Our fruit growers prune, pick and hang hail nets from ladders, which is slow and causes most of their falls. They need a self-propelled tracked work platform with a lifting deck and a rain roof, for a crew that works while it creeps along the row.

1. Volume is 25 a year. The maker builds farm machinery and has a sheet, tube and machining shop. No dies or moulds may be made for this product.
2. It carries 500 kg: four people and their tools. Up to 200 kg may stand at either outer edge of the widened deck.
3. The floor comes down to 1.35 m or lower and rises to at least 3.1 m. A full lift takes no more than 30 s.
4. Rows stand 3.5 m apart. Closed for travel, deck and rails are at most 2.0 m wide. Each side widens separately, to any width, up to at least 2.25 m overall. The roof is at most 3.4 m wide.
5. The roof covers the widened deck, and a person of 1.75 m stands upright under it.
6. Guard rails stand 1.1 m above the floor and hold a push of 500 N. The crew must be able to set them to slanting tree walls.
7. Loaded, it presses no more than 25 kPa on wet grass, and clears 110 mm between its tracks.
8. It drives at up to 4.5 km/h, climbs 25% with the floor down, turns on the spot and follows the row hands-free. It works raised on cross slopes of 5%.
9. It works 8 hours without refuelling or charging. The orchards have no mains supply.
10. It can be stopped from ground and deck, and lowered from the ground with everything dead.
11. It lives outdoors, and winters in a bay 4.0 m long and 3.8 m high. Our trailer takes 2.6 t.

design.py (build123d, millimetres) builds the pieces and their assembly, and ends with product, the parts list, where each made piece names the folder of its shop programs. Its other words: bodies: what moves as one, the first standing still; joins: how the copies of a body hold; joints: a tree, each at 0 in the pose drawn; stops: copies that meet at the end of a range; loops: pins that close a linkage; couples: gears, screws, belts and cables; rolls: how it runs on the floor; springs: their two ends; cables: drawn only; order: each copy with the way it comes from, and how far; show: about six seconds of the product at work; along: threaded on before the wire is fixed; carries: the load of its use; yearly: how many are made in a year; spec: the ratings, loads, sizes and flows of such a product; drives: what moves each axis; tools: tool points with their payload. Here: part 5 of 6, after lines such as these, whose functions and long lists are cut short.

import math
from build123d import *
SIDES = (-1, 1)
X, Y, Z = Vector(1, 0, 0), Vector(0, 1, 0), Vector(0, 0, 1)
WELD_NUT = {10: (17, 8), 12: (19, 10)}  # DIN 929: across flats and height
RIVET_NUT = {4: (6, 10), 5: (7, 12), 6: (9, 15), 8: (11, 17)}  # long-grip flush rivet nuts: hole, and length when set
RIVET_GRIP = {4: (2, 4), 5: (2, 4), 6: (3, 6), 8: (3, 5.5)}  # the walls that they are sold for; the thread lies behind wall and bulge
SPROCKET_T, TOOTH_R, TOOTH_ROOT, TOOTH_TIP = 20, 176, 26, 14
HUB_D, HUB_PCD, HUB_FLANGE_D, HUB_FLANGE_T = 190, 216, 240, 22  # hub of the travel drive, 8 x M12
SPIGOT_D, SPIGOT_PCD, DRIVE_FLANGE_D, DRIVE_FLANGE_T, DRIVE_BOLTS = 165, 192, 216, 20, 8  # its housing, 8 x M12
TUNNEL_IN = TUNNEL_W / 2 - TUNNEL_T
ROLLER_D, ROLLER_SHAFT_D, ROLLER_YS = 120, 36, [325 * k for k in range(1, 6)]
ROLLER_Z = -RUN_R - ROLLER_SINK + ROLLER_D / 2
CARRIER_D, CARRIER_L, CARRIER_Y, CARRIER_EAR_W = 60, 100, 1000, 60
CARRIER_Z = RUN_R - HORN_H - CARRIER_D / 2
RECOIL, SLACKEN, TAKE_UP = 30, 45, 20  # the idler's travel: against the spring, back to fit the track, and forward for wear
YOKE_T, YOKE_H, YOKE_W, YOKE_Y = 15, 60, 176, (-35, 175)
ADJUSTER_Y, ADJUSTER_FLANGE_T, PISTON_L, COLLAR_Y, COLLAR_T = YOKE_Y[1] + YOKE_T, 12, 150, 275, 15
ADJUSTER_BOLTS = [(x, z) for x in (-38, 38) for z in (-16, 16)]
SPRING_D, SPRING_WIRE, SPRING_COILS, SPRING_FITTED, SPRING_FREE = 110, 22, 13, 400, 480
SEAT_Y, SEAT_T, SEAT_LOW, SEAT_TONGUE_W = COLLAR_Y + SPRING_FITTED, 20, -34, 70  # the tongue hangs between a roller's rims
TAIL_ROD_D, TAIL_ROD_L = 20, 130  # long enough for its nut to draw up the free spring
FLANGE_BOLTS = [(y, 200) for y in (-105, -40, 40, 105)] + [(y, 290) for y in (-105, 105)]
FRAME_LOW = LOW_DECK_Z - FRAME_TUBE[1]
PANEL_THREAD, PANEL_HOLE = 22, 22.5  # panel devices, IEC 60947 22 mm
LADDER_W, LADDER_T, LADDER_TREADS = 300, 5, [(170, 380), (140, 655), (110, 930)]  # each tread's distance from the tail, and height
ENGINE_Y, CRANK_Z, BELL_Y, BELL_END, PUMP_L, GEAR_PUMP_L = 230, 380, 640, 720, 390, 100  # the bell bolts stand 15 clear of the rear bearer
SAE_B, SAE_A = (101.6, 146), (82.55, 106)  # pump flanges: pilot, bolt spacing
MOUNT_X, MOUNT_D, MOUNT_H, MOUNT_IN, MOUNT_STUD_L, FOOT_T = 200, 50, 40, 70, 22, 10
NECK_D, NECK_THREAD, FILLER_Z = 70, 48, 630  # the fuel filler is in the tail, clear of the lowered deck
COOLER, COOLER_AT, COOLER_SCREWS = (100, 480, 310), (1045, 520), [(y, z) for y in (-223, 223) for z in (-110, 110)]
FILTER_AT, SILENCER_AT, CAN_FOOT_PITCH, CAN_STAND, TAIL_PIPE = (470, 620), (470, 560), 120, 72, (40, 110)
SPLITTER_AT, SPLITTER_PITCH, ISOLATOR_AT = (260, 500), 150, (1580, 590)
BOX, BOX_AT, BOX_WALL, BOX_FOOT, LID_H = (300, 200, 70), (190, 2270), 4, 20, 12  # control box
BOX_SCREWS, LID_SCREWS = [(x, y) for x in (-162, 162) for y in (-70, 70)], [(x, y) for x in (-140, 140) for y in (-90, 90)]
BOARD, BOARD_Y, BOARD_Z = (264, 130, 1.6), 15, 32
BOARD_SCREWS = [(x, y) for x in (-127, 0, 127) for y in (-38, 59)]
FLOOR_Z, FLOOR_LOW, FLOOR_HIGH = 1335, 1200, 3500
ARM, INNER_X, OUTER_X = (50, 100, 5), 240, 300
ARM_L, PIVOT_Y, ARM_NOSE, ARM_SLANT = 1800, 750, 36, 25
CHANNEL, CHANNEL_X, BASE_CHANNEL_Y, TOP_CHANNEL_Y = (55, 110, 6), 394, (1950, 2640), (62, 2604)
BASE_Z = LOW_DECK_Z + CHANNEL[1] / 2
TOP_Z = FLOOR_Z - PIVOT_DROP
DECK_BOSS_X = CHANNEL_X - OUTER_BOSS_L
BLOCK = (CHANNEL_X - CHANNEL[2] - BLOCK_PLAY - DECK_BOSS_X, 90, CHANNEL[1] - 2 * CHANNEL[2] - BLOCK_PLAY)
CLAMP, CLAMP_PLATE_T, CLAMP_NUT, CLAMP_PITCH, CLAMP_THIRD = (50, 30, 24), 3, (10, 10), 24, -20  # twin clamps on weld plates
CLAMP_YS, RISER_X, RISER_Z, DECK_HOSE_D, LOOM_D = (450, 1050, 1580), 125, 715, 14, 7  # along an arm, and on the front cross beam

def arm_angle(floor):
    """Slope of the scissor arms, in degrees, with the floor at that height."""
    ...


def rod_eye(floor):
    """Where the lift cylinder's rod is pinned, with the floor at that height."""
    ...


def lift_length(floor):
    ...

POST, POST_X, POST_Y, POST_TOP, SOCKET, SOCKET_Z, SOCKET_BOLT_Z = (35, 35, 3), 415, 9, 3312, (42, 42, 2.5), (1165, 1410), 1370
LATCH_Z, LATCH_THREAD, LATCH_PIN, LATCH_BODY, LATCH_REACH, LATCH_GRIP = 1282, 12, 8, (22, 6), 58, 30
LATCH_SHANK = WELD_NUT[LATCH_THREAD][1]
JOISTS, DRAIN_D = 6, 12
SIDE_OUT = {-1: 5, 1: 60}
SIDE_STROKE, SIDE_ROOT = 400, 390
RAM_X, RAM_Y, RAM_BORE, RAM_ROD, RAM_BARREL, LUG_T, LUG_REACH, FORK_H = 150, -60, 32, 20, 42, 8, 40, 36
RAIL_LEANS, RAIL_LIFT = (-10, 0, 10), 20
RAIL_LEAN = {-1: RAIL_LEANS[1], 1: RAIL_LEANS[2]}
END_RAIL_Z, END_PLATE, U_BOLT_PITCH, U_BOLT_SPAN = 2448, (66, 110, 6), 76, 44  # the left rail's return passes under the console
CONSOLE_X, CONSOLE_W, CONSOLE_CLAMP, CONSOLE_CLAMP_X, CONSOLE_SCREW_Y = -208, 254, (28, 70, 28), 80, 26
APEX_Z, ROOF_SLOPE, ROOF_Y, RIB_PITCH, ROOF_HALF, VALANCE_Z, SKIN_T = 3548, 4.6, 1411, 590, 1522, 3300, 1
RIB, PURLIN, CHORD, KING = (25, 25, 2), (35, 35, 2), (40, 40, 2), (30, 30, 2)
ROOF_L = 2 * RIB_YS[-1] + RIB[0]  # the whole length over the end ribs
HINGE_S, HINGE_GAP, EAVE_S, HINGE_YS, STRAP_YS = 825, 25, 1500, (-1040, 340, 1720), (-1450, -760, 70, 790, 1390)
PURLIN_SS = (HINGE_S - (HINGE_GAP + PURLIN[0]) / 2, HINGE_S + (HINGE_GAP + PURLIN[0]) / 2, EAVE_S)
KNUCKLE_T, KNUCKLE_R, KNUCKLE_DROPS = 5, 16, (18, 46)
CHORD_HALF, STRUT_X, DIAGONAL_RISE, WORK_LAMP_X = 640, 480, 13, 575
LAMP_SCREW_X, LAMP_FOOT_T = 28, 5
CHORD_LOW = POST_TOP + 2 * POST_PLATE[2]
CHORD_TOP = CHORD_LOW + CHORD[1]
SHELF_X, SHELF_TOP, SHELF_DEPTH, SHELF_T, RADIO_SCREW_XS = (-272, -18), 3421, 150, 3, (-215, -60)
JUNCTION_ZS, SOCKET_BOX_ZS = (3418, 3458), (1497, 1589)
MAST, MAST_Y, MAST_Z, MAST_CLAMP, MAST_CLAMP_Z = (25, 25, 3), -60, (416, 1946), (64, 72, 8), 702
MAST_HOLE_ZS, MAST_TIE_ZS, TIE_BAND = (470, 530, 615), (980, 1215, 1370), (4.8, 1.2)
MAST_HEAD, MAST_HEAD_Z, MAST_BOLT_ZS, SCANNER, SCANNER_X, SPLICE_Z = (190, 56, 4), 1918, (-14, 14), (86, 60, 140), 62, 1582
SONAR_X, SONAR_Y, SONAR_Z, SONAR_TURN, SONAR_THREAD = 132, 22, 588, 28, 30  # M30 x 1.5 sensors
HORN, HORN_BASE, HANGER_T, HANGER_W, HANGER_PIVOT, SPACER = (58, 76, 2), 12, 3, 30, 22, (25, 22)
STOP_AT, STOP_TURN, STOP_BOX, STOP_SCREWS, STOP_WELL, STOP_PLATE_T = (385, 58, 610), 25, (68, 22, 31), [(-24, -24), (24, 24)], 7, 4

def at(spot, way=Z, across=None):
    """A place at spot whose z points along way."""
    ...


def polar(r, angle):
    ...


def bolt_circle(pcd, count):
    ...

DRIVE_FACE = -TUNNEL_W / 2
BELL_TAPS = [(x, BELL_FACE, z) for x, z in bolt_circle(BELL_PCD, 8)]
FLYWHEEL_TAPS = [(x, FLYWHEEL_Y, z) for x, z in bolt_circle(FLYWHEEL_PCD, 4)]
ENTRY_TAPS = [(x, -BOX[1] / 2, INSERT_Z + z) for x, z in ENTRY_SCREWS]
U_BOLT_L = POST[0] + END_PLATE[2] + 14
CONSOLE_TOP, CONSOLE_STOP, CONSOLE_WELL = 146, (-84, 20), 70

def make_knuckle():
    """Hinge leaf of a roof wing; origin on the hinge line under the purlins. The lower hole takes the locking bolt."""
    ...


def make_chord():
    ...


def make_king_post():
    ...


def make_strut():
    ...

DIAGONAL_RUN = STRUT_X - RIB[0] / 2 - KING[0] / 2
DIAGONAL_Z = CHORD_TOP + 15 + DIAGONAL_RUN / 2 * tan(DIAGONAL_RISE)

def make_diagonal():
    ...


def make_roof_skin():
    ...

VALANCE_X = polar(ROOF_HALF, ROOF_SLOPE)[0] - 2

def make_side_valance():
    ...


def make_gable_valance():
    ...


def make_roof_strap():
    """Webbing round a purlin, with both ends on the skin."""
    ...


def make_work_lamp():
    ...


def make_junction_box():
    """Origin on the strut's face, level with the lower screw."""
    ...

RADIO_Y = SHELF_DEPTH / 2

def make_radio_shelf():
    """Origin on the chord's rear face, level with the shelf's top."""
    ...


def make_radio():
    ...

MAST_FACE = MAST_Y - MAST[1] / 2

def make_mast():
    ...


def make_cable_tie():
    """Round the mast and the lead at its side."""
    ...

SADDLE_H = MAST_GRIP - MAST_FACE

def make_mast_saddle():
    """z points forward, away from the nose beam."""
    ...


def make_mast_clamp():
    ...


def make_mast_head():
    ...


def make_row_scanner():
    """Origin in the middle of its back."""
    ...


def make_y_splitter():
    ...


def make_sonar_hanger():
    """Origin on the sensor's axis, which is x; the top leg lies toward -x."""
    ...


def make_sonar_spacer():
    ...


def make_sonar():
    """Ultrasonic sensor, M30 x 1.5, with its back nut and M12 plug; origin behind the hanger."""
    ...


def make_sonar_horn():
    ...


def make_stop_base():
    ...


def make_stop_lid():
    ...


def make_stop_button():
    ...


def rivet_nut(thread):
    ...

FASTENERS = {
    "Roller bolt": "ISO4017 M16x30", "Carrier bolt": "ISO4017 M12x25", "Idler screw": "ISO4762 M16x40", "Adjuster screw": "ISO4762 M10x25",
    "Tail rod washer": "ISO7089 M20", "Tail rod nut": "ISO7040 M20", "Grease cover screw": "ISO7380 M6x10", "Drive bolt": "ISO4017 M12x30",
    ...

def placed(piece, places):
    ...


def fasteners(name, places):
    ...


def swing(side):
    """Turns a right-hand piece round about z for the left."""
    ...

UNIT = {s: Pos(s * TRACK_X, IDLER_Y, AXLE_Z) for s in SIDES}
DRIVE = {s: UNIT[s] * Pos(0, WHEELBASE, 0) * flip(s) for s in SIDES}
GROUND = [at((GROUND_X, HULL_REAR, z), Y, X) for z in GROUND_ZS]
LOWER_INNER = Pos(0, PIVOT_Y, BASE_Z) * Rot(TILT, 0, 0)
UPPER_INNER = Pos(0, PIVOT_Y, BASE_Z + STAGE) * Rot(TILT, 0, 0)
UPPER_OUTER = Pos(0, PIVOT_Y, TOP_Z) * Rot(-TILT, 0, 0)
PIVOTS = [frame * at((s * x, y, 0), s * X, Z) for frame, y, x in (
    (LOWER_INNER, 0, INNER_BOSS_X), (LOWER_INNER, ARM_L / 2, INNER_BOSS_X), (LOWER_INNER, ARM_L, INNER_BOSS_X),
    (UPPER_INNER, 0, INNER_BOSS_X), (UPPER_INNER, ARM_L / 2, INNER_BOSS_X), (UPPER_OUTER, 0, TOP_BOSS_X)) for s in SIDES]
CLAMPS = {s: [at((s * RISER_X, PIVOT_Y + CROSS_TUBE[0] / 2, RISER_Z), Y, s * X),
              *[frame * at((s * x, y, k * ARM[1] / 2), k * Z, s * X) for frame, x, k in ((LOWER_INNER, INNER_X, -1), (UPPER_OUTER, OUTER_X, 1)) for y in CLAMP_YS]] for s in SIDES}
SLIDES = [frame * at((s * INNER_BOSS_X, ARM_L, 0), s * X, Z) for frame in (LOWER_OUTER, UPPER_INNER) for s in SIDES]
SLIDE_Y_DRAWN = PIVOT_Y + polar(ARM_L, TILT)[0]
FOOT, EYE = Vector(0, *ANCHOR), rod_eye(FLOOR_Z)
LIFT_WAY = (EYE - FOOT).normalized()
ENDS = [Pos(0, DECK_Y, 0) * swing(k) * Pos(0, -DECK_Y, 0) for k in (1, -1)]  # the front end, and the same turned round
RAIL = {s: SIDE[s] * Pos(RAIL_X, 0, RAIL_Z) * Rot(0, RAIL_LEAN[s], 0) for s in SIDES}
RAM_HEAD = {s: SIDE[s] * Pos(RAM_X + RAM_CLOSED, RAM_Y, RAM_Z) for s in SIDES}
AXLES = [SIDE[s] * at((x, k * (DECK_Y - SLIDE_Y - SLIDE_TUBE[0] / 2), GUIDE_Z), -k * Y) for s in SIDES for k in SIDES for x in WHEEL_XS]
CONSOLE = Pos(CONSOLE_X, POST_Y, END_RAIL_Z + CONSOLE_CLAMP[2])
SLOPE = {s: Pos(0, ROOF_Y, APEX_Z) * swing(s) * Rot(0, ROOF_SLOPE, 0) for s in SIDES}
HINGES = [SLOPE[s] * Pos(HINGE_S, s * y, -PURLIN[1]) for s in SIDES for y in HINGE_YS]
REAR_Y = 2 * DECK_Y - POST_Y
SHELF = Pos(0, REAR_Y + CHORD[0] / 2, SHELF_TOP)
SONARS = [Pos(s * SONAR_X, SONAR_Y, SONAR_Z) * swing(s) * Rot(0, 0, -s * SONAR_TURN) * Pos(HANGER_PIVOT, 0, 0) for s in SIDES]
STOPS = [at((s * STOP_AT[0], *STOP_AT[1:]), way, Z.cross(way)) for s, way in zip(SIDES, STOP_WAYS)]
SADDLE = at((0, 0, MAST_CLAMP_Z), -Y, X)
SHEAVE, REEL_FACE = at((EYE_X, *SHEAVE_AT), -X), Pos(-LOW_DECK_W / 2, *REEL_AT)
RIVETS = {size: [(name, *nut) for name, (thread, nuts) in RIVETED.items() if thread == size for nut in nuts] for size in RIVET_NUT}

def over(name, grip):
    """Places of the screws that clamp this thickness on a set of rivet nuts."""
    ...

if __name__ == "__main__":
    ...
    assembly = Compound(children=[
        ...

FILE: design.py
        *placed(make_knuckle(), [hinge * swing(k) * Pos(0, KNUCKLE_T / 2, 0) for k in SIDES for hinge in HINGES]),  # Knuckle
        *fasteners("Wing bolt", [hinge * at((0, -KNUCKLE_T, -z), -Y) for hinge in HINGES for z in KNUCKLE_DROPS]),  # Wing bolt
        *fasteners("Wing nut", [hinge * at((0, KNUCKLE_T, -z), Y) for hinge in HINGES for z in KNUCKLE_DROPS]),  # Wing nut
        *placed(make_chord(), [end * Pos(0, POST_Y, CHORD_LOW + CHORD[1] / 2) for end in ENDS]),  # Chord
        *placed(make_king_post(), [end * Pos(0, POST_Y, CHORD_TOP) for end in ENDS]),  # King post
        *placed(make_strut(), [end * Pos(s * STRUT_X, POST_Y, CHORD_TOP) * swing(s) for end in ENDS for s in SIDES]),  # Strut
        *placed(make_diagonal(), [end * Pos(s * (KING[0] + DIAGONAL_RUN) / 2, POST_Y, DIAGONAL_Z) * swing(s) * Rot(0, DIAGONAL_RISE, 0) for end in ENDS for s in SIDES]),  # Diagonal
        *placed(make_roof_skin(), SLOPE.values()),  # Roof skin
        *placed(make_side_valance(), [Pos(s * VALANCE_X, ROOF_Y, VALANCE_Z) * swing(s) for s in SIDES]),  # Side valance
        *placed(make_gable_valance(), [Pos(0, ROOF_Y + k * (ROOF_L + SKIN_T) / 2, VALANCE_Z) for k in SIDES]),  # Gable valance
        *placed(make_roof_strap(), [SLOPE[s] * Pos(run, s * y, 0) for s in SIDES for run in PURLIN_SS[::2] for y in STRAP_YS]),  # Roof strap
        *placed(make_work_lamp(), [Pos(s * WORK_LAMP_X, REAR_Y, CHORD_TOP) * swing(s) for s in SIDES]),  # Work lamp
        *placed(rivet_nut(4), [seat for _, _, seat in RIVETS[4]]),  # Rivet nut M4
        *placed(rivet_nut(5), [seat for _, _, seat in RIVETS[5]]),  # Rivet nut M5
        *placed(rivet_nut(6), [seat for _, _, seat in RIVETS[6]]),  # Rivet nut M6
        *placed(rivet_nut(8), [seat for _, _, seat in RIVETS[8]]),  # Rivet nut M8
        *fasteners("Lamp screw", over("lamps", LAMP_FOOT_T)),  # Lamp screw
        Pos(-STRUT_X, REAR_Y - RIB[1] / 2, JUNCTION_ZS[0]) * make_junction_box(),  # Junction box-1
        *fasteners("Junction screw", over("junction box", 8)),  # Junction screw
        SHELF * make_radio_shelf(),  # Radio shelf-1
        SHELF * make_radio(),  # Radio-1
        *fasteners("Radio screw", [SHELF * at((x, RADIO_Y, -SHELF_T), -Z) for x in RADIO_SCREW_XS]),  # Radio screw

        Pos(0, MAST_Y, 0) * make_mast(),  # Mast-1
        *placed(make_cable_tie(), [Pos(0, MAST_Y, z) for z in MAST_TIE_ZS]),  # Cable tie
        SADDLE * make_mast_saddle(),  # Mast saddle-1
        SADDLE * Pos(0, 0, SADDLE_H) * make_mast_clamp(),  # Mast clamp-1
        *fasteners("Saddle screw", over("saddle", SADDLE_H + MAST_CLAMP[2])),  # Saddle screw
        *fasteners("Mast clamp screw", [SADDLE * Pos(0, 0, 12 - MAST_FACE)]),  # Mast clamp screw
        Pos(0, MAST_FACE, MAST_HEAD_Z) * make_mast_head(),  # Mast head-1
        *fasteners("Mast head screw", over("mast head", MAST_HEAD[2])),  # Mast head screw
        *placed(make_row_scanner(), [Pos(s * SCANNER_X, MAST_FACE - MAST_HEAD[2], MAST_HEAD_Z) for s in SIDES]),  # Row scanner
        *fasteners("Scanner screw", [at((s * SCANNER_X, MAST_FACE, MAST_HEAD_Z + z), Y) for s in SIDES for z in MAST_BOLT_ZS]),  # Scanner screw
        Pos(0, MAST_FACE, SPLICE_Z) * make_y_splitter(),  # Y splitter-1
        *fasteners("Splitter screw", over("splitter", 16)),  # Splitter screw
        *placed(make_sonar_spacer(), [Pos(s * SONAR_X, SONAR_Y, FRAME_LOW - SPACER[1]) for s in SIDES]),  # Sonar spacer
        *placed(make_sonar_hanger(), SONARS),  # Sonar hanger
        *fasteners("Hanger bolt", over("hangers", SPACER[1] + HANGER_T)),  # Hanger bolt
        *placed(make_sonar(), [hanger * at((-HANGER_T, 0, 0), X) for hanger in SONARS]),  # Sonar
        *placed(make_sonar_horn(), [hanger * at((0, 0, 0), X) for hanger in SONARS]),  # Sonar horn
        *placed(make_stop_base(), STOPS),  # Stop box base
        *placed(make_stop_lid(), [stop * Pos(0, 0, STOP_BOX[1]) for stop in STOPS]),  # Stop box lid
        *fasteners("Stop box screw", [stop * Pos(x, y, sum(STOP_BOX[1:]) - STOP_WELL) for stop in STOPS for x, y in STOP_SCREWS]),  # Stop box screw
        *placed(make_stop_button(), [stop * Pos(0, 0, sum(STOP_BOX[1:])) for stop in STOPS] + [CONSOLE * Pos(*CONSOLE_STOP, CONSOLE_TOP), GROUND[0]]),  # Stop button
    ])

# ---------------------------------------------------------------- the product

S355, S235, PIN_STEEL, ALUMINIUM = "structural steel S355", "mild steel S235", "alloy steel 42CrMo4", "aluminium 6061-T6"
BLACK, BLUE, GREEN, YELLOW, GALVANISED, CREAM = "#2a2c2f paint", "#1f68b8 paint", "#2f8a38 paint", "#d2a01c paint", "zinc steel", "#e4dccb plastic"
CAST, RUBBER = "#4a4d52 paint", "black rubber"


def xyz(spot):
    return [round(v, 4) for v in Vector(spot)]


def made(material, finish, *names):
    return {name: {"folder": name.lower().replace(" ", "_"), "material": material, "finish": finish} for name in names}


def bought(what, finish, material, grams, *threads):
    return {"bought": what, "finish": finish, "material": material, "grams": grams, **({"threads": sum(threads, [])} if threads else {})}


COARSE = {3: 0.5, 4: 0.7, 5: 0.8, 6: 1, 8: 1.25, 10: 1.5, 12: 1.75, 16: 2, 20: 2.5}


def tapped(d, spots, way, depth, pitch=None, male=False):
    return [{"male": male, "d": d, "pitch": pitch or COARSE[d], "from": xyz(spot), "to": xyz(Vector(spot) + way * depth)} for spot in spots]


def stud(d, spots, way, length, pitch=None):
    return tapped(d, spots, way, length, pitch, True)


def shaft_ends(d, length):
    return tapped(d, [(-length / 2, 0, 0)], X, 2.2 * d) + tapped(d, [(length / 2, 0, 0)], -X, 2.2 * d)


ORIGIN = [(0, 0, 0)]
TRAVEL_DRIVE = "travel drive, piston motor 11 ccm with 37:1 planetary gearbox, spring disc brake and speed sensor, 1500 Nm at 250 bar, 1780 Nm at 300 bar"
LIFT_CYLINDER = ("single-acting hydraulic cylinder 80/56 x 1495, 170 bar, with end cushion, breather, CAN pressure sensor and 12 V 1.5 A proportional holding valve, "
                 "pressure-compensated to 27 l/min, with pull-cable release")
SHEAVE_UNIT = "cable sheave 130 with sealed ball bearing, bore 9"
RAM = "hydraulic cylinder 32/20 x 400 with fork ends, 170 bar"
PANEL_SHANK, NECK_SHANK = stud(PANEL_THREAD, ORIGIN, -Z, 16, 1.5), stud(NECK_THREAD, ORIGIN, -Z, 13, 2)
CAN_FOOT = tapped(8, [(0, s * CAN_FOOT_PITCH / 2, 0) for s in SIDES], X, 14)
FORK_THREAD = tapped(16, [(0, 0, LUG_T / 2 + 0.5)], Z, (FORK_H - LUG_T - 1) / 2)

PIECES = {
    **made(S355, BLACK, "Hull floor", "Left hull side", "Right hull side", "Nose plate", "Tail plate", "Bulkhead", "Cross beam", "Frame rail", "Nose beam", "Nose cap", "Anchor lug",
           "Pivot cheek", "Base channel", "Trestle spigot", "Track frame", "Guide bar", "Spring seat", "Frame web", "Motor plate", "Outrigger", "Outrigger flange", "Carrier ear", "Yoke cheek",
           "Yoke back", "Engine bearer", "Top channel", "Lashing lug", "Deck boss", "Pump plate", "Battery stop", "Sonar hanger", "Cover bearer", "Ladder side", "Motor guard"),
    "Anchor collar": {"folder": "pin_collar", "material": S355, "finish": BLACK},
    "Hull boss": {"folder": "bush_boss", "material": S355, "finish": BLACK},
    **made(S235, BLACK, "Stop hoop", "Stop plate", "Bay cover", "Grease cover", "Tank half", "Tank end", "Tank neck", "Tank baffle", "Side hatch", "Ladder tread"),
    **made(S235, GREEN, "Green panel"),
    **made(S355, BLUE, "Scissor arm", "Top arm", "Pin boss", "Bush boss", "Slide boss", "Tie beam", "Base tube", "Head beam", "Head leg", "Leg cap", "Head web", "Rod ear", "Ear shield", "Pin collar"),
    **made(S355, GALVANISED, "Scraper arm", "Scraper blade", "Scraper pad", "Trestle upright", "Trestle beam", "Trestle brace", "Buffer post", "Tube cap", "Guide channel", "Bearing tube",
           "Middle beam", "Joist foot", "Knee", "End beam", "Post socket", "Ram lug", "Edge beam", "End arm", "Slide beam", "Joist", "Floor rib", "Rail cheek", "Cheek web", "Rail post", "Rail bow",
           "Rail return", "Roof post", "Post plate", "End rail", "End rail plate", "Knuckle", "Axle sleeve", "Rail sleeve", "Mast", "Mast clamp", "Guide beam", "Cheek foot", "Socket rim", "Corner rail"),
    **made(S235, GALVANISED, "Cable eye", "Fascia", "Fascia pad", "Centre floor", "Wing floor", "Side floor", "Ridge", "Purlin", "Centre rib", "Wing rib", "Chord", "King post", "Strut",
           "Diagonal", "Radio shelf", "Mast head", "Battery clamp"),
    **made(PIN_STEEL, GALVANISED, "Pivot pin", "Slide pin", "Cylinder pin", "Wheel axle", "Deck wheel", "Rail bush"),
    **made("wear steel 450 HB", BLACK, "Sprocket"),
    **made("spring steel", BLACK, "Recoil spring"),
    **made("aluminium 5052-H32", "aluminium", "Tread plate"),
    **made(ALUMINIUM, "aluminium", "Mast saddle", "Sonar spacer", "Sonar horn"),
    **made("PA6", "#e8e4d4 plastic", "Slide block"),
    **made("fabric", CREAM, "Roof skin", "Side valance", "Gable valance"),
    **made("FR4", "green", "Control board"),
    **{name: {"bought": size, "finish": GALVANISED} for name, size in FASTENERS.items()},
    "Track": bought("rubber track 320 x 52.5 x 98", "#2e2c2a rubber", "rubber", 150000),
    "Drive motor": bought(TRAVEL_DRIVE, CAST, "cast iron", 20000, tapped(12, [(DRIVE_FACE, y, z) for y, z in bolt_circle(SPIGOT_PCD, DRIVE_BOLTS)], X, DRIVE_FLANGE_T)),
    "Drive hub": bought(TRAVEL_DRIVE, CAST, "cast iron", 18000, tapped(12, [(-SPROCKET_T / 2, y, z) for y, z in bolt_circle(HUB_PCD, DRIVE_BOLTS)], -X, HUB_FLANGE_T)),
    "Idler": bought("front idler 312, oil-filled, with floating seals", CAST, "cast steel", 18000),
    "Idler shaft": bought("front idler 312, oil-filled, with floating seals", "steel", "steel", 1300, shaft_ends(16, YOKE_W - 2 * YOKE_T)),
    "Track roller": bought("track roller 120, oil-filled, with floating seals", CAST, "steel", 7000),
    "Roller shaft": bought("track roller 120, oil-filled, with floating seals", "steel", "steel", 1300, shaft_ends(16, 2 * TUNNEL_IN)),
    "Carrier roller": bought("carrier roller 60, sealed ball bearings", CAST, "steel", 1600),
    "Carrier shaft": bought("carrier roller 60, sealed ball bearings", "steel", "steel", 350, shaft_ends(12, CARRIER_L)),
    "Adjuster piston": bought("grease track adjuster 32 with check valve, U-seal and wiper", "chrome", "steel", 1400),
    "Adjuster barrel": bought("grease track adjuster 32 with check valve, U-seal and wiper", CAST, "steel", 5900, stud(TAIL_ROD_D, [(0, SPRING_FITTED + TAIL_ROD_L, 0)], -Y, TAIL_ROD_L - 5)),

    "Engine": bought("diesel engine, 3 cylinders, 0.9 l, Stage V, 18 kW at 3600 rpm, with fuel pump and filter, glow timer, lagged exhaust, 12 V starter with relay, 60 A alternator, "
                     "and an electronic governor that takes its speed and gives load and coolant temperature on CAN", "#55606c paint", "cast iron", 85000,
                     tapped(8, BELL_TAPS, -Y, 20), tapped(8, FLYWHEEL_TAPS, -Y, 16)),
    "Engine mount": bought("rubber mount 50 x 40, M10", RUBBER, "rubber", 190, stud(10, ORIGIN, -Z, MOUNT_STUD_L), tapped(10, [(0, 0, MOUNT_H)], -Z, 18)),
    "Coupling": bought("flexible flywheel coupling, SAE B 13-tooth spline", "#c9622a plastic", "PA6-GF30", 1400),
    "Travel pump": bought("tandem swash-plate pump 2 x 11 ccm, SAE B, 300 bar, with charge pump and four 12 V 1.5 A control coils", CAST, "cast iron", 24000, tapped(10, [(s * SAE_A[1] / 2, PUMP_L, 0) for s in SIDES], -Y, 22)),
    "Gear pump": bought("gear pump 8 ccm, SAE A, 170 bar", "aluminium", "aluminium", 2800),
    "Air filter": bought("dry air filter, 4 inch", "black plastic", "PP", 1200, CAN_FOOT),
    "Silencer": bought("exhaust silencer with spark arrester", "stainless steel", "stainless steel", 3800, CAN_FOOT),
    "Cooler": bought("radiator and oil cooler, 22 kW, with oil temperature switch and 12 V 300 W brushless fan with speed input", "#3a3c40 paint", "aluminium", 14000, tapped(8, [(0, y, z) for y, z in COOLER_SCREWS], -X, 18)),
    "Return filter": bought("tank-top return filter, 10 micron", "aluminium", "aluminium", 900, NECK_SHANK),
    "Filler elbow": bought("tank inlet elbow 32 with return port and breather", GALVANISED, "steel", 350, NECK_SHANK),
    "Filler cap": bought("angled fuel filler neck with cap and sieve", "black plastic", "PA6", 220, NECK_SHANK),
    "Strainer": bought("suction strainer with outlet elbow", GALVANISED, "steel", 600, NECK_SHANK),
    "Oil filler": bought("oil filler with breather, sieve and dipstick", "black plastic", "PA6", 200, NECK_SHANK),
    "Drain manifold": bought("tank inlet with three case-drain ports and drain cock", GALVANISED, "steel", 500, NECK_SHANK),
    "Tank plug": bought("screw plug M48 x 2 with seal", GALVANISED, "steel", 300, NECK_SHANK),
    "Valve block": bought("open-centre valve block, relief 170 bar, with three 12 V 1.5 A solenoid valves", GALVANISED, "steel", 14000),
    "Deck valve": bought("valve block with two 12 V 1.5 A 4/3 solenoid valves, pilot-operated checks, 55 bar relief and 5 l/min flow regulator", "aluminium", "aluminium", 4500),
    "Battery": bought("starter battery 12 V 70 Ah, L3, with 250 A terminal fuse", "#202020 plastic", "PP", 18000),
    "Isolator": bought("battery isolator switch 12 V 250 A", "red plastic", "PA6", 180, PANEL_SHANK),
    "Supply fuse": bought("MIDI fuse 40 A in a covered holder, 12 V", "black plastic", "PA6", 60),
    "Control box": bought("die-cast enclosure 300 x 200 x 82, IP67", "#9a9ea3 paint", "aluminium", 1900, tapped(5, [(x, y, BOX_FOOT + BOX[2]) for x, y in LID_SCREWS], -Z, 16),
                          tapped(3, [(x, y + BOARD_Y, BOARD_Z) for x, y in BOARD_SCREWS], -Z, 8), tapped(4, ENTRY_TAPS, Y, BOX_WALL)),
    "Box lid": bought("gasketed lid for enclosure 300 x 200", "#9a9ea3 paint", "aluminium", 950),
    "Cable entry": bought("split cable entry frame with gasket and nine slit inserts that grip the leads, IP66", "black plastic", "PA6", 240),
    "Distributor": bought("junction box with eight M12 sockets, 12 V, fused 4 A, IP67", "#e07018 plastic", "PA6", 300, tapped(8, [(0, s * SPLITTER_PITCH / 2, 0) for s in SIDES], X, 14)),
    "Key switch": bought("key switch 12 V with legend plate, off / ground / deck / start", "#8c8e88 plastic", "PA6", 90, PANEL_SHANK),
    "Ground switch": bought("selector switch 12 V, raise / off / lower, spring return, IP67", "black plastic", "PA6", 60, PANEL_SHANK),
    "Lowering handle": bought("T-handle with pull cable, spring return", "#e0342c plastic", "PA6", 110, PANEL_SHANK),
    "Cable reel": bought("closed spring cable reel for 3 m of 14 mm cable, 40 N, with eight 5 A slip rings, 12 V, IP65", BLACK, "steel", 9000),
    "Cable sheave": bought(SHEAVE_UNIT, "aluminium", "aluminium", 600),
    "Sheave hub": bought(SHEAVE_UNIT, "steel", "steel", 35),
    "Cable grip": bought("pair of crossed cable ties 4.8", "black plastic", "PA6", 2),
    "Cable tie": bought("cable tie 4.8 x 200", "black plastic", "PA6", 1),
    "Clamp plate": bought("weld plate for a twin clamp, M6", BLACK, "steel", 38, tapped(6, [(0, 0, CLAMP_NUT[1])], -Z, CLAMP_NUT[1])),
    "Hose clamp": bought("twin clamp for two 14 mm hoses", "#303234 plastic", "PP", 25),
    "Loom clamp": bought("twin clamp for two 7 mm cables and a 5 mm lead", "#303234 plastic", "PP", 28),
    "Outrigger dowel": bought("spring pin ISO 8752 10 x 20", "blackened steel", "spring steel", 8),
    "Warning lamp": bought("LED pilot lamp 12 V 0.3 W", "#ff6a14 plastic", "PC", 25, PANEL_SHANK),
    "Hour meter": bought("hour meter 12 V 0.2 W", "black plastic", "ABS", 50, PANEL_SHANK),
    "Panel nut": bought("lock nut M22 x 1.5", "black plastic", "PA6", 4, tapped(PANEL_THREAD, ORIGIN, Z, 6, 1.5)),
    "Limit switch": bought("inductive proximity sensor M12, 12 V, 6 mm range", "stainless steel", "stainless steel", 30, stud(12, ORIGIN, Z, CHANNEL[2] - 0.5, 1)),
    "Height sensor": bought("CAN inclination sensor 12 V", "black plastic", "PA6", 80),
    "Tilt sensor": bought("CAN inclination sensor 12 V, two axes", "black plastic", "PA6", 80),
    "Service pin": bought("clevis pin ISO 2341 20 x 120, grade 8.8", GALVANISED, "steel", 320),
    "Edge guard": bought("edge protection clip profile for 6 mm plate, 140 long", RUBBER, "rubber EPDM", 12),
    "Wheel bush": bought("composite plain bush 25 x 28 x 25", "bronze", "steel", 23),
    "Return plug": bought("ribbed rubber plug for 33.7 tube", "#9a9c9e rubber", "rubber EPDM", 14),
    **{name: bought(f"weld nut DIN 929 M{d}", GALVANISED, "steel", grams, tapped(d, ORIGIN, Z, WELD_NUT[d][1]))
       for name, d, grams in (("Post nut", LATCH_THREAD, 14), ("Catch nut", LATCH_THREAD, 14), ("Trestle nut", 10, 10), ("Deck stop nut", 10, 10))},
    "Hull grommet": bought("open grommet for a 40 mm hole in 6 mm plate", RUBBER, "rubber EPDM", 9),
    "Buffer": bought("rubber buffer 48 x 40, M10", "#3a3634 rubber", "rubber", 120, stud(10, ORIGIN, -Z, 18)),
    "Bush": bought("composite flanged bush 35 x 39 x 26", "bronze", "steel", 52),
    "Spring pin": bought("spring pin ISO 8752 10 x 50", "blackened steel", "spring steel", 19),
    "Lift barrel": bought(LIFT_CYLINDER, YELLOW, "steel", 42000),
    "Lift rod": bought(LIFT_CYLINDER, "chrome", "steel", 41000),
    "Ram barrel": bought(RAM, BLACK, "steel", 3000, FORK_THREAD),
    "Ram rod": bought(RAM, "chrome", "steel", 1750, FORK_THREAD),
    "Post latch": bought("spring bolt 8 with bent handle, M12", GALVANISED, "steel", 70, stud(LATCH_THREAD, ORIGIN, X, LATCH_SHANK)),
    "Rail catch": bought("rail catch, spring bolt 8 with bent handle, M12", GALVANISED, "steel", 70, stud(LATCH_THREAD, ORIGIN, X, LATCH_SHANK)),
    **{f"Rivet nut M{d}": bought(f"blind rivet nut M{d}, flush head, grip {RIVET_GRIP[d][0]} to {RIVET_GRIP[d][1]}", GALVANISED, "steel", d - 3, tapped(d, [(0, 0, d - length)], -Z, d))
       for d, (_, length) in RIVET_NUT.items()},
    "U-bolt": bought("square U-bolt M8 x 36", GALVANISED, "steel", 60, stud(8, [(-U_BOLT_L, s * U_BOLT_SPAN / 2, 0) for s in SIDES], X, 24)),
    "Console": bought("CAN control console 12 V with two levers and guard hoop, IP65", "#8494a4 plastic", "PA6", 2600, tapped(PANEL_THREAD, [(*CONSOLE_STOP, CONSOLE_TOP)], -Z, 20, 1.5),
                      tapped(6, [(s * CONSOLE_CLAMP_X, k * CONSOLE_SCREW_Y, 0) for s in SIDES for k in SIDES], Z, 14)),
    "Console clamp": bought("pipe clamp half DIN 3015, 33.7", "#303234 plastic", "PP", 35),
    "Socket box": bought("socket box 12 V with fuses and lamp relay, IP65", "#b4bcbc plastic", "PC", 450),
    "Junction box": bought("junction box 80 x 82, IP65", "#7c7c7a plastic", "PC", 160),
    "Work lamp": bought("LED work lamp 12 V 27 W", "#2c2c2c paint", "aluminium", 550),
    "Radio": bought("weatherproof radio 12 V 20 W with loudspeaker", "black plastic", "ABS", 1500, tapped(6, [(x, RADIO_Y, 0) for x in RADIO_SCREW_XS], Z, 12)),
    "Roof strap": bought("hook-and-loop webbing strap 50", "#c8bea8 plastic", "fabric", 8),
    "Row scanner": bought("optical row sensor 12 V 3 W, CAN", "#1e2024 plastic", "PC", 480, tapped(6, [(0, 0, z) for z in MAST_BOLT_ZS], -Y, 12)),
    "Y splitter": bought("M12 Y connector, 12 V 4 A", "#f0641e plastic", "TPU", 40),
    "Sonar": bought("ultrasonic sensor M30, 12 V, 0.3 to 3.5 m", "#46506a plastic", "PBT-GF30", 140, stud(SONAR_THREAD, ORIGIN, Z, HANGER_T + HORN_BASE + 6, 1.5)),
    "Stop box base": bought("emergency stop enclosure 68 x 68", "#d4d4d0 plastic", "PC", 55),
    "Stop box lid": bought("emergency stop enclosure 68 x 68", "#f2cc14 plastic", "PC", 60, tapped(PANEL_THREAD, [(0, 0, STOP_BOX[2])], -Z, 20, 1.5)),
    "Stop button": bought("emergency stop mushroom button 40, two NC contacts", "#e0342c plastic", "PA6", 70, PANEL_SHANK),
}

HAND = {-1: "left", 1: "right"}


def one(name, *numbers):
    return [f"{name}-{n}" for n in numbers or (1,)]


def every(name, last, first=1):
    return one(name, *range(first, last + 1))


def of(side, name, count=1, skip=0):
    """The copies on that side of a piece that each side has count of."""
    first = skip + (count if side > 0 else 0) + 1
    return every(name, first + count - 1, first)


def pinned(*numbers):
    """Boss, pin and spring pin of these scissor pivots."""
    return one("Pin boss", *numbers) + one("Pivot pin", *numbers) + one("Spring pin", *numbers)


def bushes(*numbers):
    """The inner bushes of these scissor pivots, and their outer ones."""
    return one("Bush", *numbers, *[n + len(PIVOTS) for n in numbers])


def bushed(*numbers):
    return one("Bush boss", *[n - 2 for n in numbers]) + bushes(*numbers)


def sliding(*numbers):
    return one("Slide boss", *numbers) + one("Slide pin", *numbers) + one("Spring pin", *[n + 12 for n in numbers])


def clamps(name, *numbers):
    """Plates or screws of the clamps with these numbers, on both sides."""
    return one(name, *numbers, *[n + len(CLAMPS[-1]) for n in numbers])


def clamped(*numbers):
    return clamps("Clamp plate", *numbers) + one("Hose clamp", *numbers) + one("Loom clamp", *numbers) + clamps("Clamp screw", *numbers)


def rivets(*names):
    """The rivet nuts that hold these things."""
    return [f"Rivet nut M{size}-{n}" for size, nuts in RIVETS.items() for n, (name, _, _) in enumerate(nuts, 1) if name in names]


def counted(counts):
    return [copy for name, count in counts.items() for copy in every(name, count)]


ON_DECK = {
    "Top channel": 2, "Deck boss": 2, "Guide channel": 2, "Guide beam": 2, "Bearing tube": 4, "Lashing lug": 4, "Middle beam": 1, "Joist": JOISTS, "Joist foot": 2 * JOISTS, "Knee": 4, "End beam": 2, "Post socket": 4, "Fascia": 2,
    "Fascia pad": 4, "Centre floor": 1, "Wing floor": 2, "Deck stop screw": 4, "Deck stop nut": 4, "Ram lug": 2, "Ram barrel": 2, "Ram bolt": 2, "Deck valve": 1, "Deck valve screw": 2,
    "Roof post": 4, "Post bolt": 4, "Post nut": 8, "Post latch": 4, "Post plate": 8, "Roof bolt": 16, "Roof nut": 16, "Corner rail": 4, "End rail": 2, "End rail plate": 4, "U-bolt": 8, "U-bolt nut": 16, "Console": 1,
    "Console clamp": 4, "Console screw": 4, "Socket box": 1, "Socket box screw": 2, "Ridge": 1, "Purlin": 6, "Centre rib": 16, "Wing rib": 14, "Knuckle": 12, "Wing bolt": 12, "Wing nut": 12,
    "Chord": 2, "King post": 2, "Strut": 4, "Diagonal": 4, "Roof skin": 2, "Side valance": 2, "Gable valance": 2, "Roof strap": 20, "Work lamp": 2, "Lamp screw": 4, "Junction box": 1,
    "Junction screw": 2, "Socket rim": 4, "Cable grip": 1, "Radio shelf": 1, "Radio": 1, "Radio screw": 2,
}
ON_YOKE = {"Yoke cheek": 2, "Yoke back": 1, "Idler shaft": 1, "Idler screw": 2, "Adjuster piston": 1, "Adjuster screw": 4}
ON_SIDE_DECK = {"Edge beam": 1, "End arm": 2, "Slide beam": 2, "Floor rib": 4, "Side floor": 1, "Rail cheek": 4, "Cheek web": 4, "Cheek foot": 2, "Axle sleeve": 4, "Wheel axle": 4, "Axle nut": 4, "Ram rod": 1, "Catch nut": 2, "Rail catch": 2}
ON_RAIL = {"Rail post": 2, "Rail bow": 2, "Rail return": 4, "Return plug": 4, "Rail sleeve": 4, "Rail bush": 6, "Rail screw": 6}


def sided(side, counts):
    return [copy for name, count in counts.items() for copy in of(side, name, count)]


BODIES = {
    "chassis": one("Hull floor"),
    "lower inner arms": one("Scissor arm", 1, 2) + pinned(1, 2, 3, 4, 5, 6) + counted({"Tie beam": 1, "Base tube": 2, "Height sensor": 1, "Sensor screw": 2}) + clamped(2, 3, 4),
    "left lower arm": one("Scissor arm", 3) + bushed(3, 7) + sliding(1),
    "right lower arm": one("Scissor arm", 4) + bushed(4, 8) + sliding(2),
    "upper inner arms": one("Scissor arm", 5, 6) + pinned(7, 8, 9, 10) + sliding(3, 4) + one("Tie beam", 2, 3),
    "top arms": counted({"Top arm": 2, "Head beam": 1, "Head leg": 2, "Leg cap": 2, "Head web": 2, "Rod ear": 2, "Ear shield": 1}) + pinned(11, 12) + bushed(5, 6, 9, 10)
    + ["Cylinder pin-2", "Spring pin-18", "Pin collar-1"] + clamped(5, 6, 7),
    "lift barrel": one("Lift barrel"),
    "lift rod": one("Lift rod"),
    "sheave": one("Cable sheave"),
    "deck": counted(ON_DECK) + bushes(11, 12) + ["Cable eye-3", "Stop button-3"] + rivets("deck valve", "socket box", "lamps", "junction box"),
    **{f"slide block {n}": one("Slide block", n) for n in range(1, 5)},
    **{f"track roller {n}": one("Track roller", n) for n in range(1, 11)},
    **{f"deck wheel {n}": one("Deck wheel", n) + one("Wheel bush", n) for n in range(1, 9)},
}
for s, hand in HAND.items():
    BODIES |= {
        f"{hand} sprocket": sided(s, {"Drive hub": 1, "Sprocket": 1, "Sprocket screw": DRIVE_BOLTS}),
        f"{hand} adjuster": sided(s, {"Adjuster barrel": 1, "Tail rod washer": 1, "Tail rod nut": 1}),
        f"{hand} yoke": sided(s, ON_YOKE),
        f"{hand} idler": of(s, "Idler"),
        f"{hand} carrier roller": of(s, "Carrier roller"),
        f"{hand} side deck": sided(s, ON_SIDE_DECK) + of(s, "Ram lug", skip=2) + of(s, "Ram bolt", skip=2),
        f"{hand} rail": sided(s, ON_RAIL) + of(s, "Tube cap", 2, skip=2),
    }


def joined(how, firsts, seconds):
    """Each of the first copies to each of the second."""
    return [[a, b, how] for a in firsts for b in seconds]


def paired(how, firsts, seconds):
    return [[a, b, how] for a, b in zip(firsts, seconds)]


def welds(firsts, seconds):
    return joined("weld", firsts, seconds)


def weld_pairs(firsts, seconds):
    return paired("weld", firsts, seconds)


HULL_SIDES = ["Left hull side-1", "Right hull side-1"]
# Screws in tapped holes are set with threadlocker, and through bolts have lock nuts.
JOINS = [  # all welds are MAG, laid before painting or galvanising: full-penetration butt welds at the base tubes, fillets elsewhere
    *welds(["Hull floor-1", *HULL_SIDES], ["Nose plate-1", "Tail plate-1", *every("Bulkhead", 2)]), *welds(HULL_SIDES, one("Hull floor") + every("Cross beam", 2)),
    *weld_pairs(HULL_SIDES * 2, every("Frame rail", 2) + every("Base channel", 2)), *weld_pairs(every("Frame rail", 2), every("Base channel", 2)),
    *welds(one("Nose beam"), counted({"Frame rail": 2, "Nose cap": 2, "Trestle spigot": 2, "Stop plate": 2})), *weld_pairs(every("Stop hoop", 2), every("Nose cap", 2)),
    *welds(one("Nose beam"), every("Stop hoop", 2)),
    *welds(one("Tail plate"), every("Frame rail", 2) + one("Tank neck", 9) + every("Ladder side", 2)), *welds(every("Ladder side", 2), every("Ladder tread", len(LADDER_TREADS))),
    *weld_pairs(HULL_SIDES, every("Cover bearer", 2)), *welds(one("Tank baffle"), one("Tank half", 2)), *welds(every("Anchor lug", 2), ["Hull floor-1", "Tail plate-1", "Cross beam-2"]),
    *welds(one("Cross beam"), one("Bulkhead") + every("Pivot cheek", 4)), *weld_pairs(every("Pivot cheek", 4), one("Hull boss", 1, 1, 2, 2)),
    *weld_pairs(["Anchor lug-1", "Rod ear-1"], ["Anchor collar-1", "Pin collar-1"]), *welds(one("Hull floor"), every("Battery stop", 2)),
    *weld_pairs(every("Scraper arm", 2), every("Scraper blade", 2)),
    *welds(one("Trestle beam"), counted({"Trestle upright": 2, "Trestle brace": 2, "Buffer post": 2})),
    *weld_pairs(every("Trestle upright", 2) * 2, every("Trestle brace", 2) + every("Tube cap", 2)), *welds(one("Trestle upright"), every("Cable eye", 2)),
    *weld_pairs(every("Trestle spigot", 2) + one("Guide channel", 1, 1, 2, 2), counted({"Trestle nut": 2, "Deck stop nut": 4})),

    *weld_pairs(one("Scissor arm", *[1, 2] * 3, *[5, 6] * 2) + every("Top arm", 2), every("Pin boss", 12)),
    *weld_pairs((one("Scissor arm", 3, 4) + every("Top arm", 2)) * 2, every("Bush boss", 8)), *weld_pairs(every("Scissor arm", 6, 3), every("Slide boss", 4)),
    *welds(one("Tie beam"), one("Scissor arm", 1, 2)), *welds(one("Tie beam", 2, 3), one("Scissor arm", 5, 6)), *weld_pairs(one("Base tube", 1, 1, 2, 2), one("Pin boss", 1, 2, 5, 6)),
    *weld_pairs([host for n in (1, 2) for host in one("Cross beam") + one("Scissor arm", n) * len(CLAMP_YS) + one("Top arm", n) * len(CLAMP_YS)], clamps("Clamp plate", *range(1, 8))),
    *weld_pairs(every("Head leg", 2) * 3, counted({"Top arm": 2, "Leg cap": 2, "Head web": 2})),
    *welds(one("Head beam"), counted({"Head leg": 2, "Head web": 2, "Rod ear": 2, "Ear shield": 1})), *welds(one("Ear shield"), every("Rod ear", 2)),
    *paired("press", every("Bush", 24), counted({"Hull boss": 2, "Bush boss": 8, "Deck boss": 2}) * 2), *paired("press", every("Outrigger dowel", 4), every("Outrigger flange", 4)),
    *paired("press", every("Spring pin", 18), counted({"Pivot pin": 12, "Slide pin": 4, "Cylinder pin": 2})),

    *welds(every("Top channel", 2), counted({"Guide channel": 2, "Guide beam": 2, "Middle beam": 1})), *weld_pairs(every("Guide channel", 2), every("Guide beam", 2)),
    *weld_pairs(every("Post socket", 4), every("Socket rim", 4)), *weld_pairs(every("Top channel", 2), every("Deck boss", 2)),
    *weld_pairs(one("Top channel", 1, 2, 2, 1) * 2, counted({"Bearing tube": 4, "Knee": 4})), *weld_pairs(one("Guide channel", 1, 1, 2, 2), every("Bearing tube", 4)),
    *weld_pairs(every("Bearing tube", 4), every("Lashing lug", 4)),
    *weld_pairs(every("Joist foot", 2 * JOISTS) * 2, one("Top channel", *[1] * JOISTS, *[2] * JOISTS) + every("Joist", JOISTS) * 2),
    *weld_pairs(one("End beam", 1, 1, 2, 2) * 2, counted({"Knee": 4, "Post socket": 4})), *weld_pairs(every("End beam", 2), every("Fascia", 2)),
    *weld_pairs(one("Fascia", 1, 1, 2, 2), every("Fascia pad", 4)), *welds(one("Centre floor"), every("End beam", 2)),
    *welds(every("Joist", JOISTS), counted({"Centre floor": 1, "Wing floor": 2})),
    *welds(one("Middle beam"), every("Ram lug", 2)), *welds(one("Post socket"), one("Cable eye", 3)),
    *weld_pairs(every("Post socket", 4) * 2, every("Post nut", 8)), *weld_pairs(every("Roof post", 4), every("Post plate", 4)), *weld_pairs(one("End rail", 1, 2, 1, 2), every("End rail plate", 4)),
    *weld_pairs(every("Roof post", 4), every("Corner rail", 4)),

    *weld_pairs(one("Chord", 1, 1, 2, 2) * 2 + every("Chord", 2), every("Post plate", 8, 5) + counted({"Strut": 4, "King post": 2})), *welds(one("Chord", 2), one("Radio shelf")),
    *weld_pairs(every("Diagonal", 4) * 2, every("Strut", 4) + one("King post", 1, 1, 2, 2)), *weld_pairs(every("Strut", 4), one("Centre rib", 1, 9, 15, 7)),
    *welds(one("Ridge"), counted({"King post": 2, "Centre rib": 16})),
    *[[f"Rivet nut M{size}-{n}", host, "crimp"] for size, nuts in RIVETS.items() for n, (_, host, _) in enumerate(nuts, 1)],
    ["Edge guard-1", "Nose plate-1", "clamp"], ["Cable grip-1", "Cable eye-3", "tie"], *joined("tie", every("Cable tie", len(MAST_TIE_ZS)), one("Mast")),
    *paired("rests", every("Service pin", 2), every("Base channel", 2)),
    *paired("press", counted({"Wheel bush": 8, "Return plug": 8}), counted({"Deck wheel": 8, "Rail return": 8})),
    *joined("sew", one("Roof skin"), one("Roof skin", 2)), *joined("sew", every("Roof skin", 2), every("Gable valance", 2)),
    *joined("sew", every("Side valance", 2), every("Gable valance", 2)), *paired("sew", every("Roof skin", 2), every("Side valance", 2)),
]
for s in SIDES:
    purlins, cheeks = of(s, "Purlin", 3), of(s, "Rail cheek", 4)
    JOINS += [
        *welds(of(s, "Track frame"), sided(s, {"Guide bar": 4, "Spring seat": 1, "Frame web": 2, "Motor plate": 1, "Outrigger": 2, "Carrier ear": 2})),
        *welds(of(s, "Motor plate"), of(s, "Motor guard")), *weld_pairs(of(s, "Outrigger", 2), of(s, "Outrigger flange", 2)), *welds(of(s, "Yoke back"), of(s, "Yoke cheek", 2)),
        [*of(s, "Tank half", 2), "weld"], *welds(of(s, "Tank half", 2), of(s, "Tank end", 2)), *weld_pairs(sorted(of(s, "Tank half", 2) * 2), of(s, "Tank neck", 4)),
        *welds(of(s, "Edge beam"), of(s, "Side floor") + of(s, "Ram lug", skip=2)),
        *welds(sided(s, {"Edge beam": 1, "Side floor": 1}), sided(s, {"End arm": 2, "Slide beam": 2, "Floor rib": 4})),
        *weld_pairs(sorted(of(s, "Slide beam", 2) * 2), of(s, "Axle sleeve", 4)), *weld_pairs(of(s, "Rail post", 2) * 2, of(s, "Rail sleeve", 4)),
        *weld_pairs(cheeks[2:], of(s, "Catch nut", 2)), *weld_pairs(cheeks[:2], of(s, "End arm", 2)), *weld_pairs(cheeks + of(s, "End arm", 2), of(s, "Cheek foot", 2) * 3),
        *weld_pairs(cheeks[:2] * 2 + cheeks[2:] * 2, of(s, "Cheek web", 4) * 2),
        *welds(of(s, "Rail post", 2), of(s, "Rail bow", 2)), *weld_pairs(of(s, "Rail post", 2) * 3, of(s, "Rail return", 4) + of(s, "Tube cap", 2, skip=2)),
        *welds(purlins[:1], sided(s, {"Centre rib": 8, "Knuckle": 3})), *welds(purlins[1:], of(s, "Wing rib", 7)), *welds(purlins[1:2], of(s, "Knuckle", 3, skip=6)),
        *joined("sew", of(s, "Roof skin"), of(s, "Roof strap", 10)),
    ]


def hinge(name, on, moves, spot, span=None, axis=X, **more):
    return {"name": name, "type": "hinge", "on": on, "moves": moves, "at": xyz(spot), "axis": xyz(axis), **({"range": sorted(span)} if span else {}), **more}


def slide(name, on, moves, spot, axis, span):
    return {"name": name, "type": "slide", "on": on, "moves": moves, "at": xyz(spot), "axis": xyz(axis), "range": sorted(span)}


def over_lift(measure):
    """How a quantity changes from the drawn height to both ends of the lift."""
    return [measure(floor) - measure(FLOOR_Z) for floor in (FLOOR_LOW, FLOOR_HIGH)]


def arm_swing(times):
    return over_lift(lambda floor: times * arm_angle(floor))


def barrel_angle(floor):
    return (rod_eye(floor) - FOOT).get_angle(Y)


def on_arm(frame, y, x=0, n=0):
    return (frame * Pos(x, y, n)).position


BLOCK_RUN = over_lift(lambda floor: polar(ARM_L, arm_angle(floor))[0])
BLOCK_SEATS = [(s * (DECK_BOSS_X + BLOCK[0] / 2), SLIDE_Y_DRAWN, z) for z in (BASE_Z, TOP_Z) for s in SIDES]
JOINTS = [
    hinge("cylinder foot", "chassis", "lift barrel", FOOT, over_lift(barrel_angle)),
    slide("lift", "lift barrel", "lift rod", EYE, LIFT_WAY, over_lift(lift_length)),
    hinge("base pivot", "chassis", "lower inner arms", on_arm(LOWER_INNER, 0), arm_swing(1)),
    *[hinge(f"{hand} lower cross", "lower inner arms", f"{hand} lower arm", on_arm(LOWER_INNER, ARM_L / 2, s * OUTER_X), arm_swing(-2)) for s, hand in HAND.items()],
    hinge("rear knee", "lower inner arms", "top arms", on_arm(LOWER_INNER, ARM_L), arm_swing(-2)),
    hinge("upper cross", "top arms", "upper inner arms", on_arm(UPPER_INNER, ARM_L / 2), arm_swing(2)),
    hinge("top pivot", "top arms", "deck", on_arm(UPPER_OUTER, 0), arm_swing(1)),
    hinge("sheave", "chassis", "sheave", SHEAVE.position),
    *[slide(f"block slide {n}", "chassis" if n < 3 else "deck", f"slide block {n}", seat, Y, BLOCK_RUN) for n, seat in enumerate(BLOCK_SEATS, 1)],
]
LOOPS = [
    {"between": ["lift rod", "top arms"], "at": xyz(EYE), "axis": xyz(X)},
    *[{"between": [f"{hand} lower arm", "upper inner arms"], "at": xyz(on_arm(UPPER_INNER, 0, s * OUTER_X)), "axis": xyz(X)} for s, hand in HAND.items()],
    *[{"between": [arm, f"slide block {n}"], "at": xyz(seat), "axis": xyz(X)}
      for n, (arm, seat) in enumerate(zip(("left lower arm", "right lower arm", "upper inner arms", "upper inner arms"), BLOCK_SEATS), 1)],
]
STOP_LIST = [{"joint": "lift", "at": end, "between": ["Lift rod-1", "Lift barrel-1"]} for end in over_lift(lift_length)]
COUPLES, SPRINGS = [], []
# A cylinder has no brake: the holding or check valve at its port keeps it where it stops
DRIVES = [{"joint": "lift", "by": ["Lift barrel-1", "Lift rod-1"], "rated": 85000, "peak": 85000, "speed": 90, "brake": True}]
for s, hand in HAND.items():
    out, lean, idler = SIDE_OUT[s], RAIL_LEAN[s], UNIT[s].position
    rail_span, gate = [RAIL_LEANS[0] - lean, RAIL_LEANS[-1] - lean], [of(s, "Rail bush", 6)[4], of(s, "Rail cheek", 4)[2]]
    JOINTS += [
        hinge(f"{hand} track", "chassis", f"{hand} sprocket", DRIVE[s].position),
        slide(f"{hand} recoil", "chassis", f"{hand} adjuster", idler, Y, (0, RECOIL)),
        # Grease holds the piston out. A worn track lets it go on forward by TAKE_UP; the range is that of a new one
        slide(f"{hand} tension", f"{hand} adjuster", f"{hand} yoke", idler, Y, (0, SLACKEN)) | {"holds_by": of(s, "Adjuster piston") + of(s, "Adjuster barrel")},
        hinge(f"{hand} idler", f"{hand} yoke", f"{hand} idler", idler),
        hinge(f"{hand} carrier roller", "chassis", f"{hand} carrier roller", idler + Vector(0, CARRIER_Y, CARRIER_Z)),
        *[hinge(f"track roller {n}", "chassis", f"track roller {n}", idler + Vector(0, y, ROLLER_Z)) for n, y in enumerate(ROLLER_YS, 1 if s < 0 else 6)],
        slide(f"{hand} side deck", "deck", f"{hand} side deck", RAM_HEAD[s].position, s * X, (-out, SIDE_STROKE - out)),
        *[hinge(f"deck wheel {n + 1}", f"{hand} side deck", f"deck wheel {n + 1}", AXLES[n].position, axis=Y) for n in (range(4) if s < 0 else range(4, 8))],
        {"name": f"{hand} rail", "type": "turn-slide", "on": f"{hand} side deck", "moves": f"{hand} rail", "at": xyz(RAIL[s].position), "axis": xyz(Z), "about": xyz(s * Y),
         "range": {"slide": [0, RAIL_LIFT], "turn": rail_span}, "after": {f"{hand} rail.slide": RAIL_LIFT}, "holds_by": gate},
    ]
    STOP_LIST += [
        {"joint": f"{hand} recoil", "at": 0, "between": of(s, "Tail rod washer") + of(s, "Spring seat")},
        {"joint": f"{hand} recoil", "at": RECOIL, "between": of(s, "Adjuster barrel") + of(s, "Spring seat")},
        {"joint": f"{hand} tension", "at": 0, "between": of(s, "Idler") + of(s, "Track")},
        {"joint": f"{hand} tension", "at": SLACKEN, "between": of(s, "Adjuster piston") + of(s, "Adjuster barrel")},
        *[{"joint": f"{hand} side deck", "at": end, "between": of(s, "Ram rod") + of(s, "Ram barrel")} for end in (-out, SIDE_STROKE - out)],
        *[{"joint": f"{hand} rail.{way}", "at": end, "between": gate} for way, ends in (("slide", (0, RAIL_LIFT)), ("turn", rail_span)) for end in ends],
    ]
    COUPLES += [{"follows": f"{hand} idler", "drive": f"{hand} track", "between": of(s, "Idler") + of(s, "Sprocket"), "belt": of(s, "Track")[0]}]
    COUPLES += [{"follows": roller.replace("Track roller-", "track roller "), "drive": f"{hand} track", "between": [roller, *of(s, "Sprocket")], "belt": of(s, "Track")[0]} for roller in of(s, "Track roller", 5)]
    SPRINGS += [{"copy": of(s, "Recoil spring")[0], "from": [f"{hand} adjuster", xyz(idler + COLLAR_Y * Y)], "to": ["chassis", xyz(idler + SEAT_Y * Y)]}]
    DRIVES += [
        {"joint": f"{hand} track", "by": of(s, "Drive motor") + of(s, "Drive hub"), "rated": 1490, "peak": 1780, "speed": 480, "brake": True},
        {"joint": f"{hand} side deck", "by": of(s, "Ram barrel") + of(s, "Ram rod"), "rated": 2690, "peak": 4400, "speed": 100, "brake": True},  # pull and push at 55 bar
    ]


def put(copies, *moves, **more):
    """A step of assembly; the moves lead from the copies' place outward."""
    if len(moves) == 1:
        more |= {"from": xyz(moves[0].normalized()), "travel": round(moves[0].length)}
    elif moves:
        more["path"] = [xyz(move) for move in moves]
    return [{"put": copies, **more}]


def each(copies, *moves):
    return [step for copy in copies for step in put([copy], *moves)]


def both(name, reach, count=1, skip=0):
    """The left copies from the left and the right ones from the right; a negative reach brings them from the middle."""
    return [step for s in SIDES for step in put(of(s, name, count, skip), s * reach * X)]


def halves(copies, move):
    """The first half of the copies against the move, the second half along it."""
    return put(copies[:len(copies) // 2], -move) + put(copies[len(copies) // 2:], move)


def group(name, steps, *moves):
    return [{"group": name, "steps": steps}, *put(["@" + name], *moves)]


def way_of(place, local=Z):
    return (place * Pos(local)).position - place.position


def track_unit(s):
    out, bars = s * X, of(s, "Guide bar", 4)
    yoke = put(of(s, "Yoke back")) + put(of(s, "Yoke cheek", 2), -30 * Y) + put(of(s, "Adjuster piston") + of(s, "Adjuster barrel"), 30 * Y)
    yoke += [step for screw, (x, z) in zip(of(s, "Adjuster screw", 4), ADJUSTER_BOLTS) for step in put([screw], 30 * Y, Vector(3 * x, 0, 0))]
    return group(f"{HAND[s]} track unit", [
        *put(of(s, "Track frame")), *put(of(s, "Spring seat") + of(s, "Frame web", 2), -200 * Z), *put(bars[:2], -180 * Z), *put(bars[2:], -110 * Z), *put(of(s, "Carrier ear", 2), 30 * Z),
        *put(of(s, "Motor plate"), -30 * out), *put(of(s, "Motor guard"), -30 * out), *put(of(s, "Outrigger", 2), -130 * out), *put(of(s, "Outrigger flange", 2), -30 * out),
        *put(of(s, "Outrigger dowel", 2), -30 * out),
        *put(of(s, "Recoil spring"), -190 * Z), *group(f"{HAND[s]} yoke", yoke, -900 * Y), *put(of(s, "Tail rod washer"), TAIL_ROD_L * Y), *put(of(s, "Tail rod nut"), TAIL_ROD_L * Y),
        *put(of(s, "Idler") + of(s, "Idler shaft"), -230 * Y), *halves(of(s, "Idler screw", 2), 60 * X),
        *put(of(s, "Track roller", 5) + of(s, "Roller shaft", 5), -100 * Z), *halves(of(s, "Roller bolt", 10), 45 * X),
        *put(of(s, "Carrier roller") + of(s, "Carrier shaft"), 70 * Z), *halves(of(s, "Carrier bolt", 2), 40 * X),
        *put(of(s, "Drive motor") + of(s, "Drive hub"), 320 * out), *put(of(s, "Drive bolt", DRIVE_BOLTS), -130 * out),
        *put(of(s, "Sprocket"), 140 * out), *put(of(s, "Sprocket screw", DRIVE_BOLTS), 60 * out),
        *put(of(s, "Grease cover"), 20 * out), *put(of(s, "Grease cover screw", 2), 20 * out),
        *put(of(s, "Track"), in_place="wound"),  # it is endless, and is levered on with the idler slackened
    ], 300 * out)


def outrigger_bolts(s):
    bolts = list(zip(of(s, "Outrigger bolt", 2 * len(FLANGE_BOLTS)), FLANGE_BOLTS * 2))
    return [step for k in SIDES for step in put([bolt for bolt, (y, _) in bolts if k * y > 0], -s * 230 * X, k * 60 * Y, 600 * Z)]


def tank(s, name, inside, above, below):
    (top, bottom), necks = of(s, "Tank half", 2), of(s, "Tank neck", 4)
    return group(name, [*put([bottom]), *each(inside, 30 * Z), *put([top], 30 * (Z - X)), *halves(of(s, "Tank end", 2), 30 * Y), *put(necks[:2], 30 * Z), *put(necks[2:], -30 * Z),
                        *put(rivets(name), -30 * X), *put(above, 190 * Z), *put(below, -110 * Z)], 60 * X, 560 * Z)


def press_bushes(*numbers):
    """The two bushes of each of these pivots, each from its own side."""
    outward = [(n, SIDES[1 - n % 2] * X) for n in numbers]
    return [step for n, out in outward for copy, way in zip(bushes(n), (-out, out)) for step in put([copy], 35 * way)]


def fit_clamps(way, *numbers):
    return [*put(clamps("Clamp plate", *numbers), 20 * way), *put(one("Hose clamp", *numbers) + one("Loom clamp", *numbers), 20 * way), *put(clamps("Clamp screw", *numbers), 40 * way)]


def bearer(n, *moves):
    steps = put(one("Engine bearer", n)) + put(one("Engine mount", 2 * n - 1, 2 * n), 100 * Z) + put(one("Mount nut", 2 * n - 1, 2 * n), -30 * Z)
    return group(f"bearer {n}", steps, *moves)


def arm_frame(arms, ties, bosses, slides=()):
    return [*put(arms[:1]), *put(ties, 30 * X), *put(arms[1:], 30 * X), *put(bosses[0::2], -100 * X), *put(bosses[1::2], 100 * X), *(halves(slides, 160 * X) if slides else [])]


def pins(*lefts):
    """Pins and spring pins of the pivots whose left copies have these numbers."""
    steps = put(one("Pivot pin", *lefts), -160 * X) + put(one("Pivot pin", *[n + 1 for n in lefts]), 160 * X)
    if lefts == (11,):
        return steps + [step for s in SIDES for step in put(of(s, "Spring pin", skip=10), -80 * way_of(UPPER_OUTER), -s * 130 * X, -70 * Y, -240 * Z, -900 * Y)]
    return steps + [step for n in lefts for step in put(one("Spring pin", n, n + 1), 55 * way_of(PIVOTS[n - 1], X))]


def slide_pins(left):
    steps = put(one("Slide pin", left), 210 * X) + put(one("Slide pin", left + 1), -210 * X)
    return steps + put(one("Spring pin", left + 12, left + 13), (55 if left == 1 else -55) * way_of(SLIDES[left - 1], X))
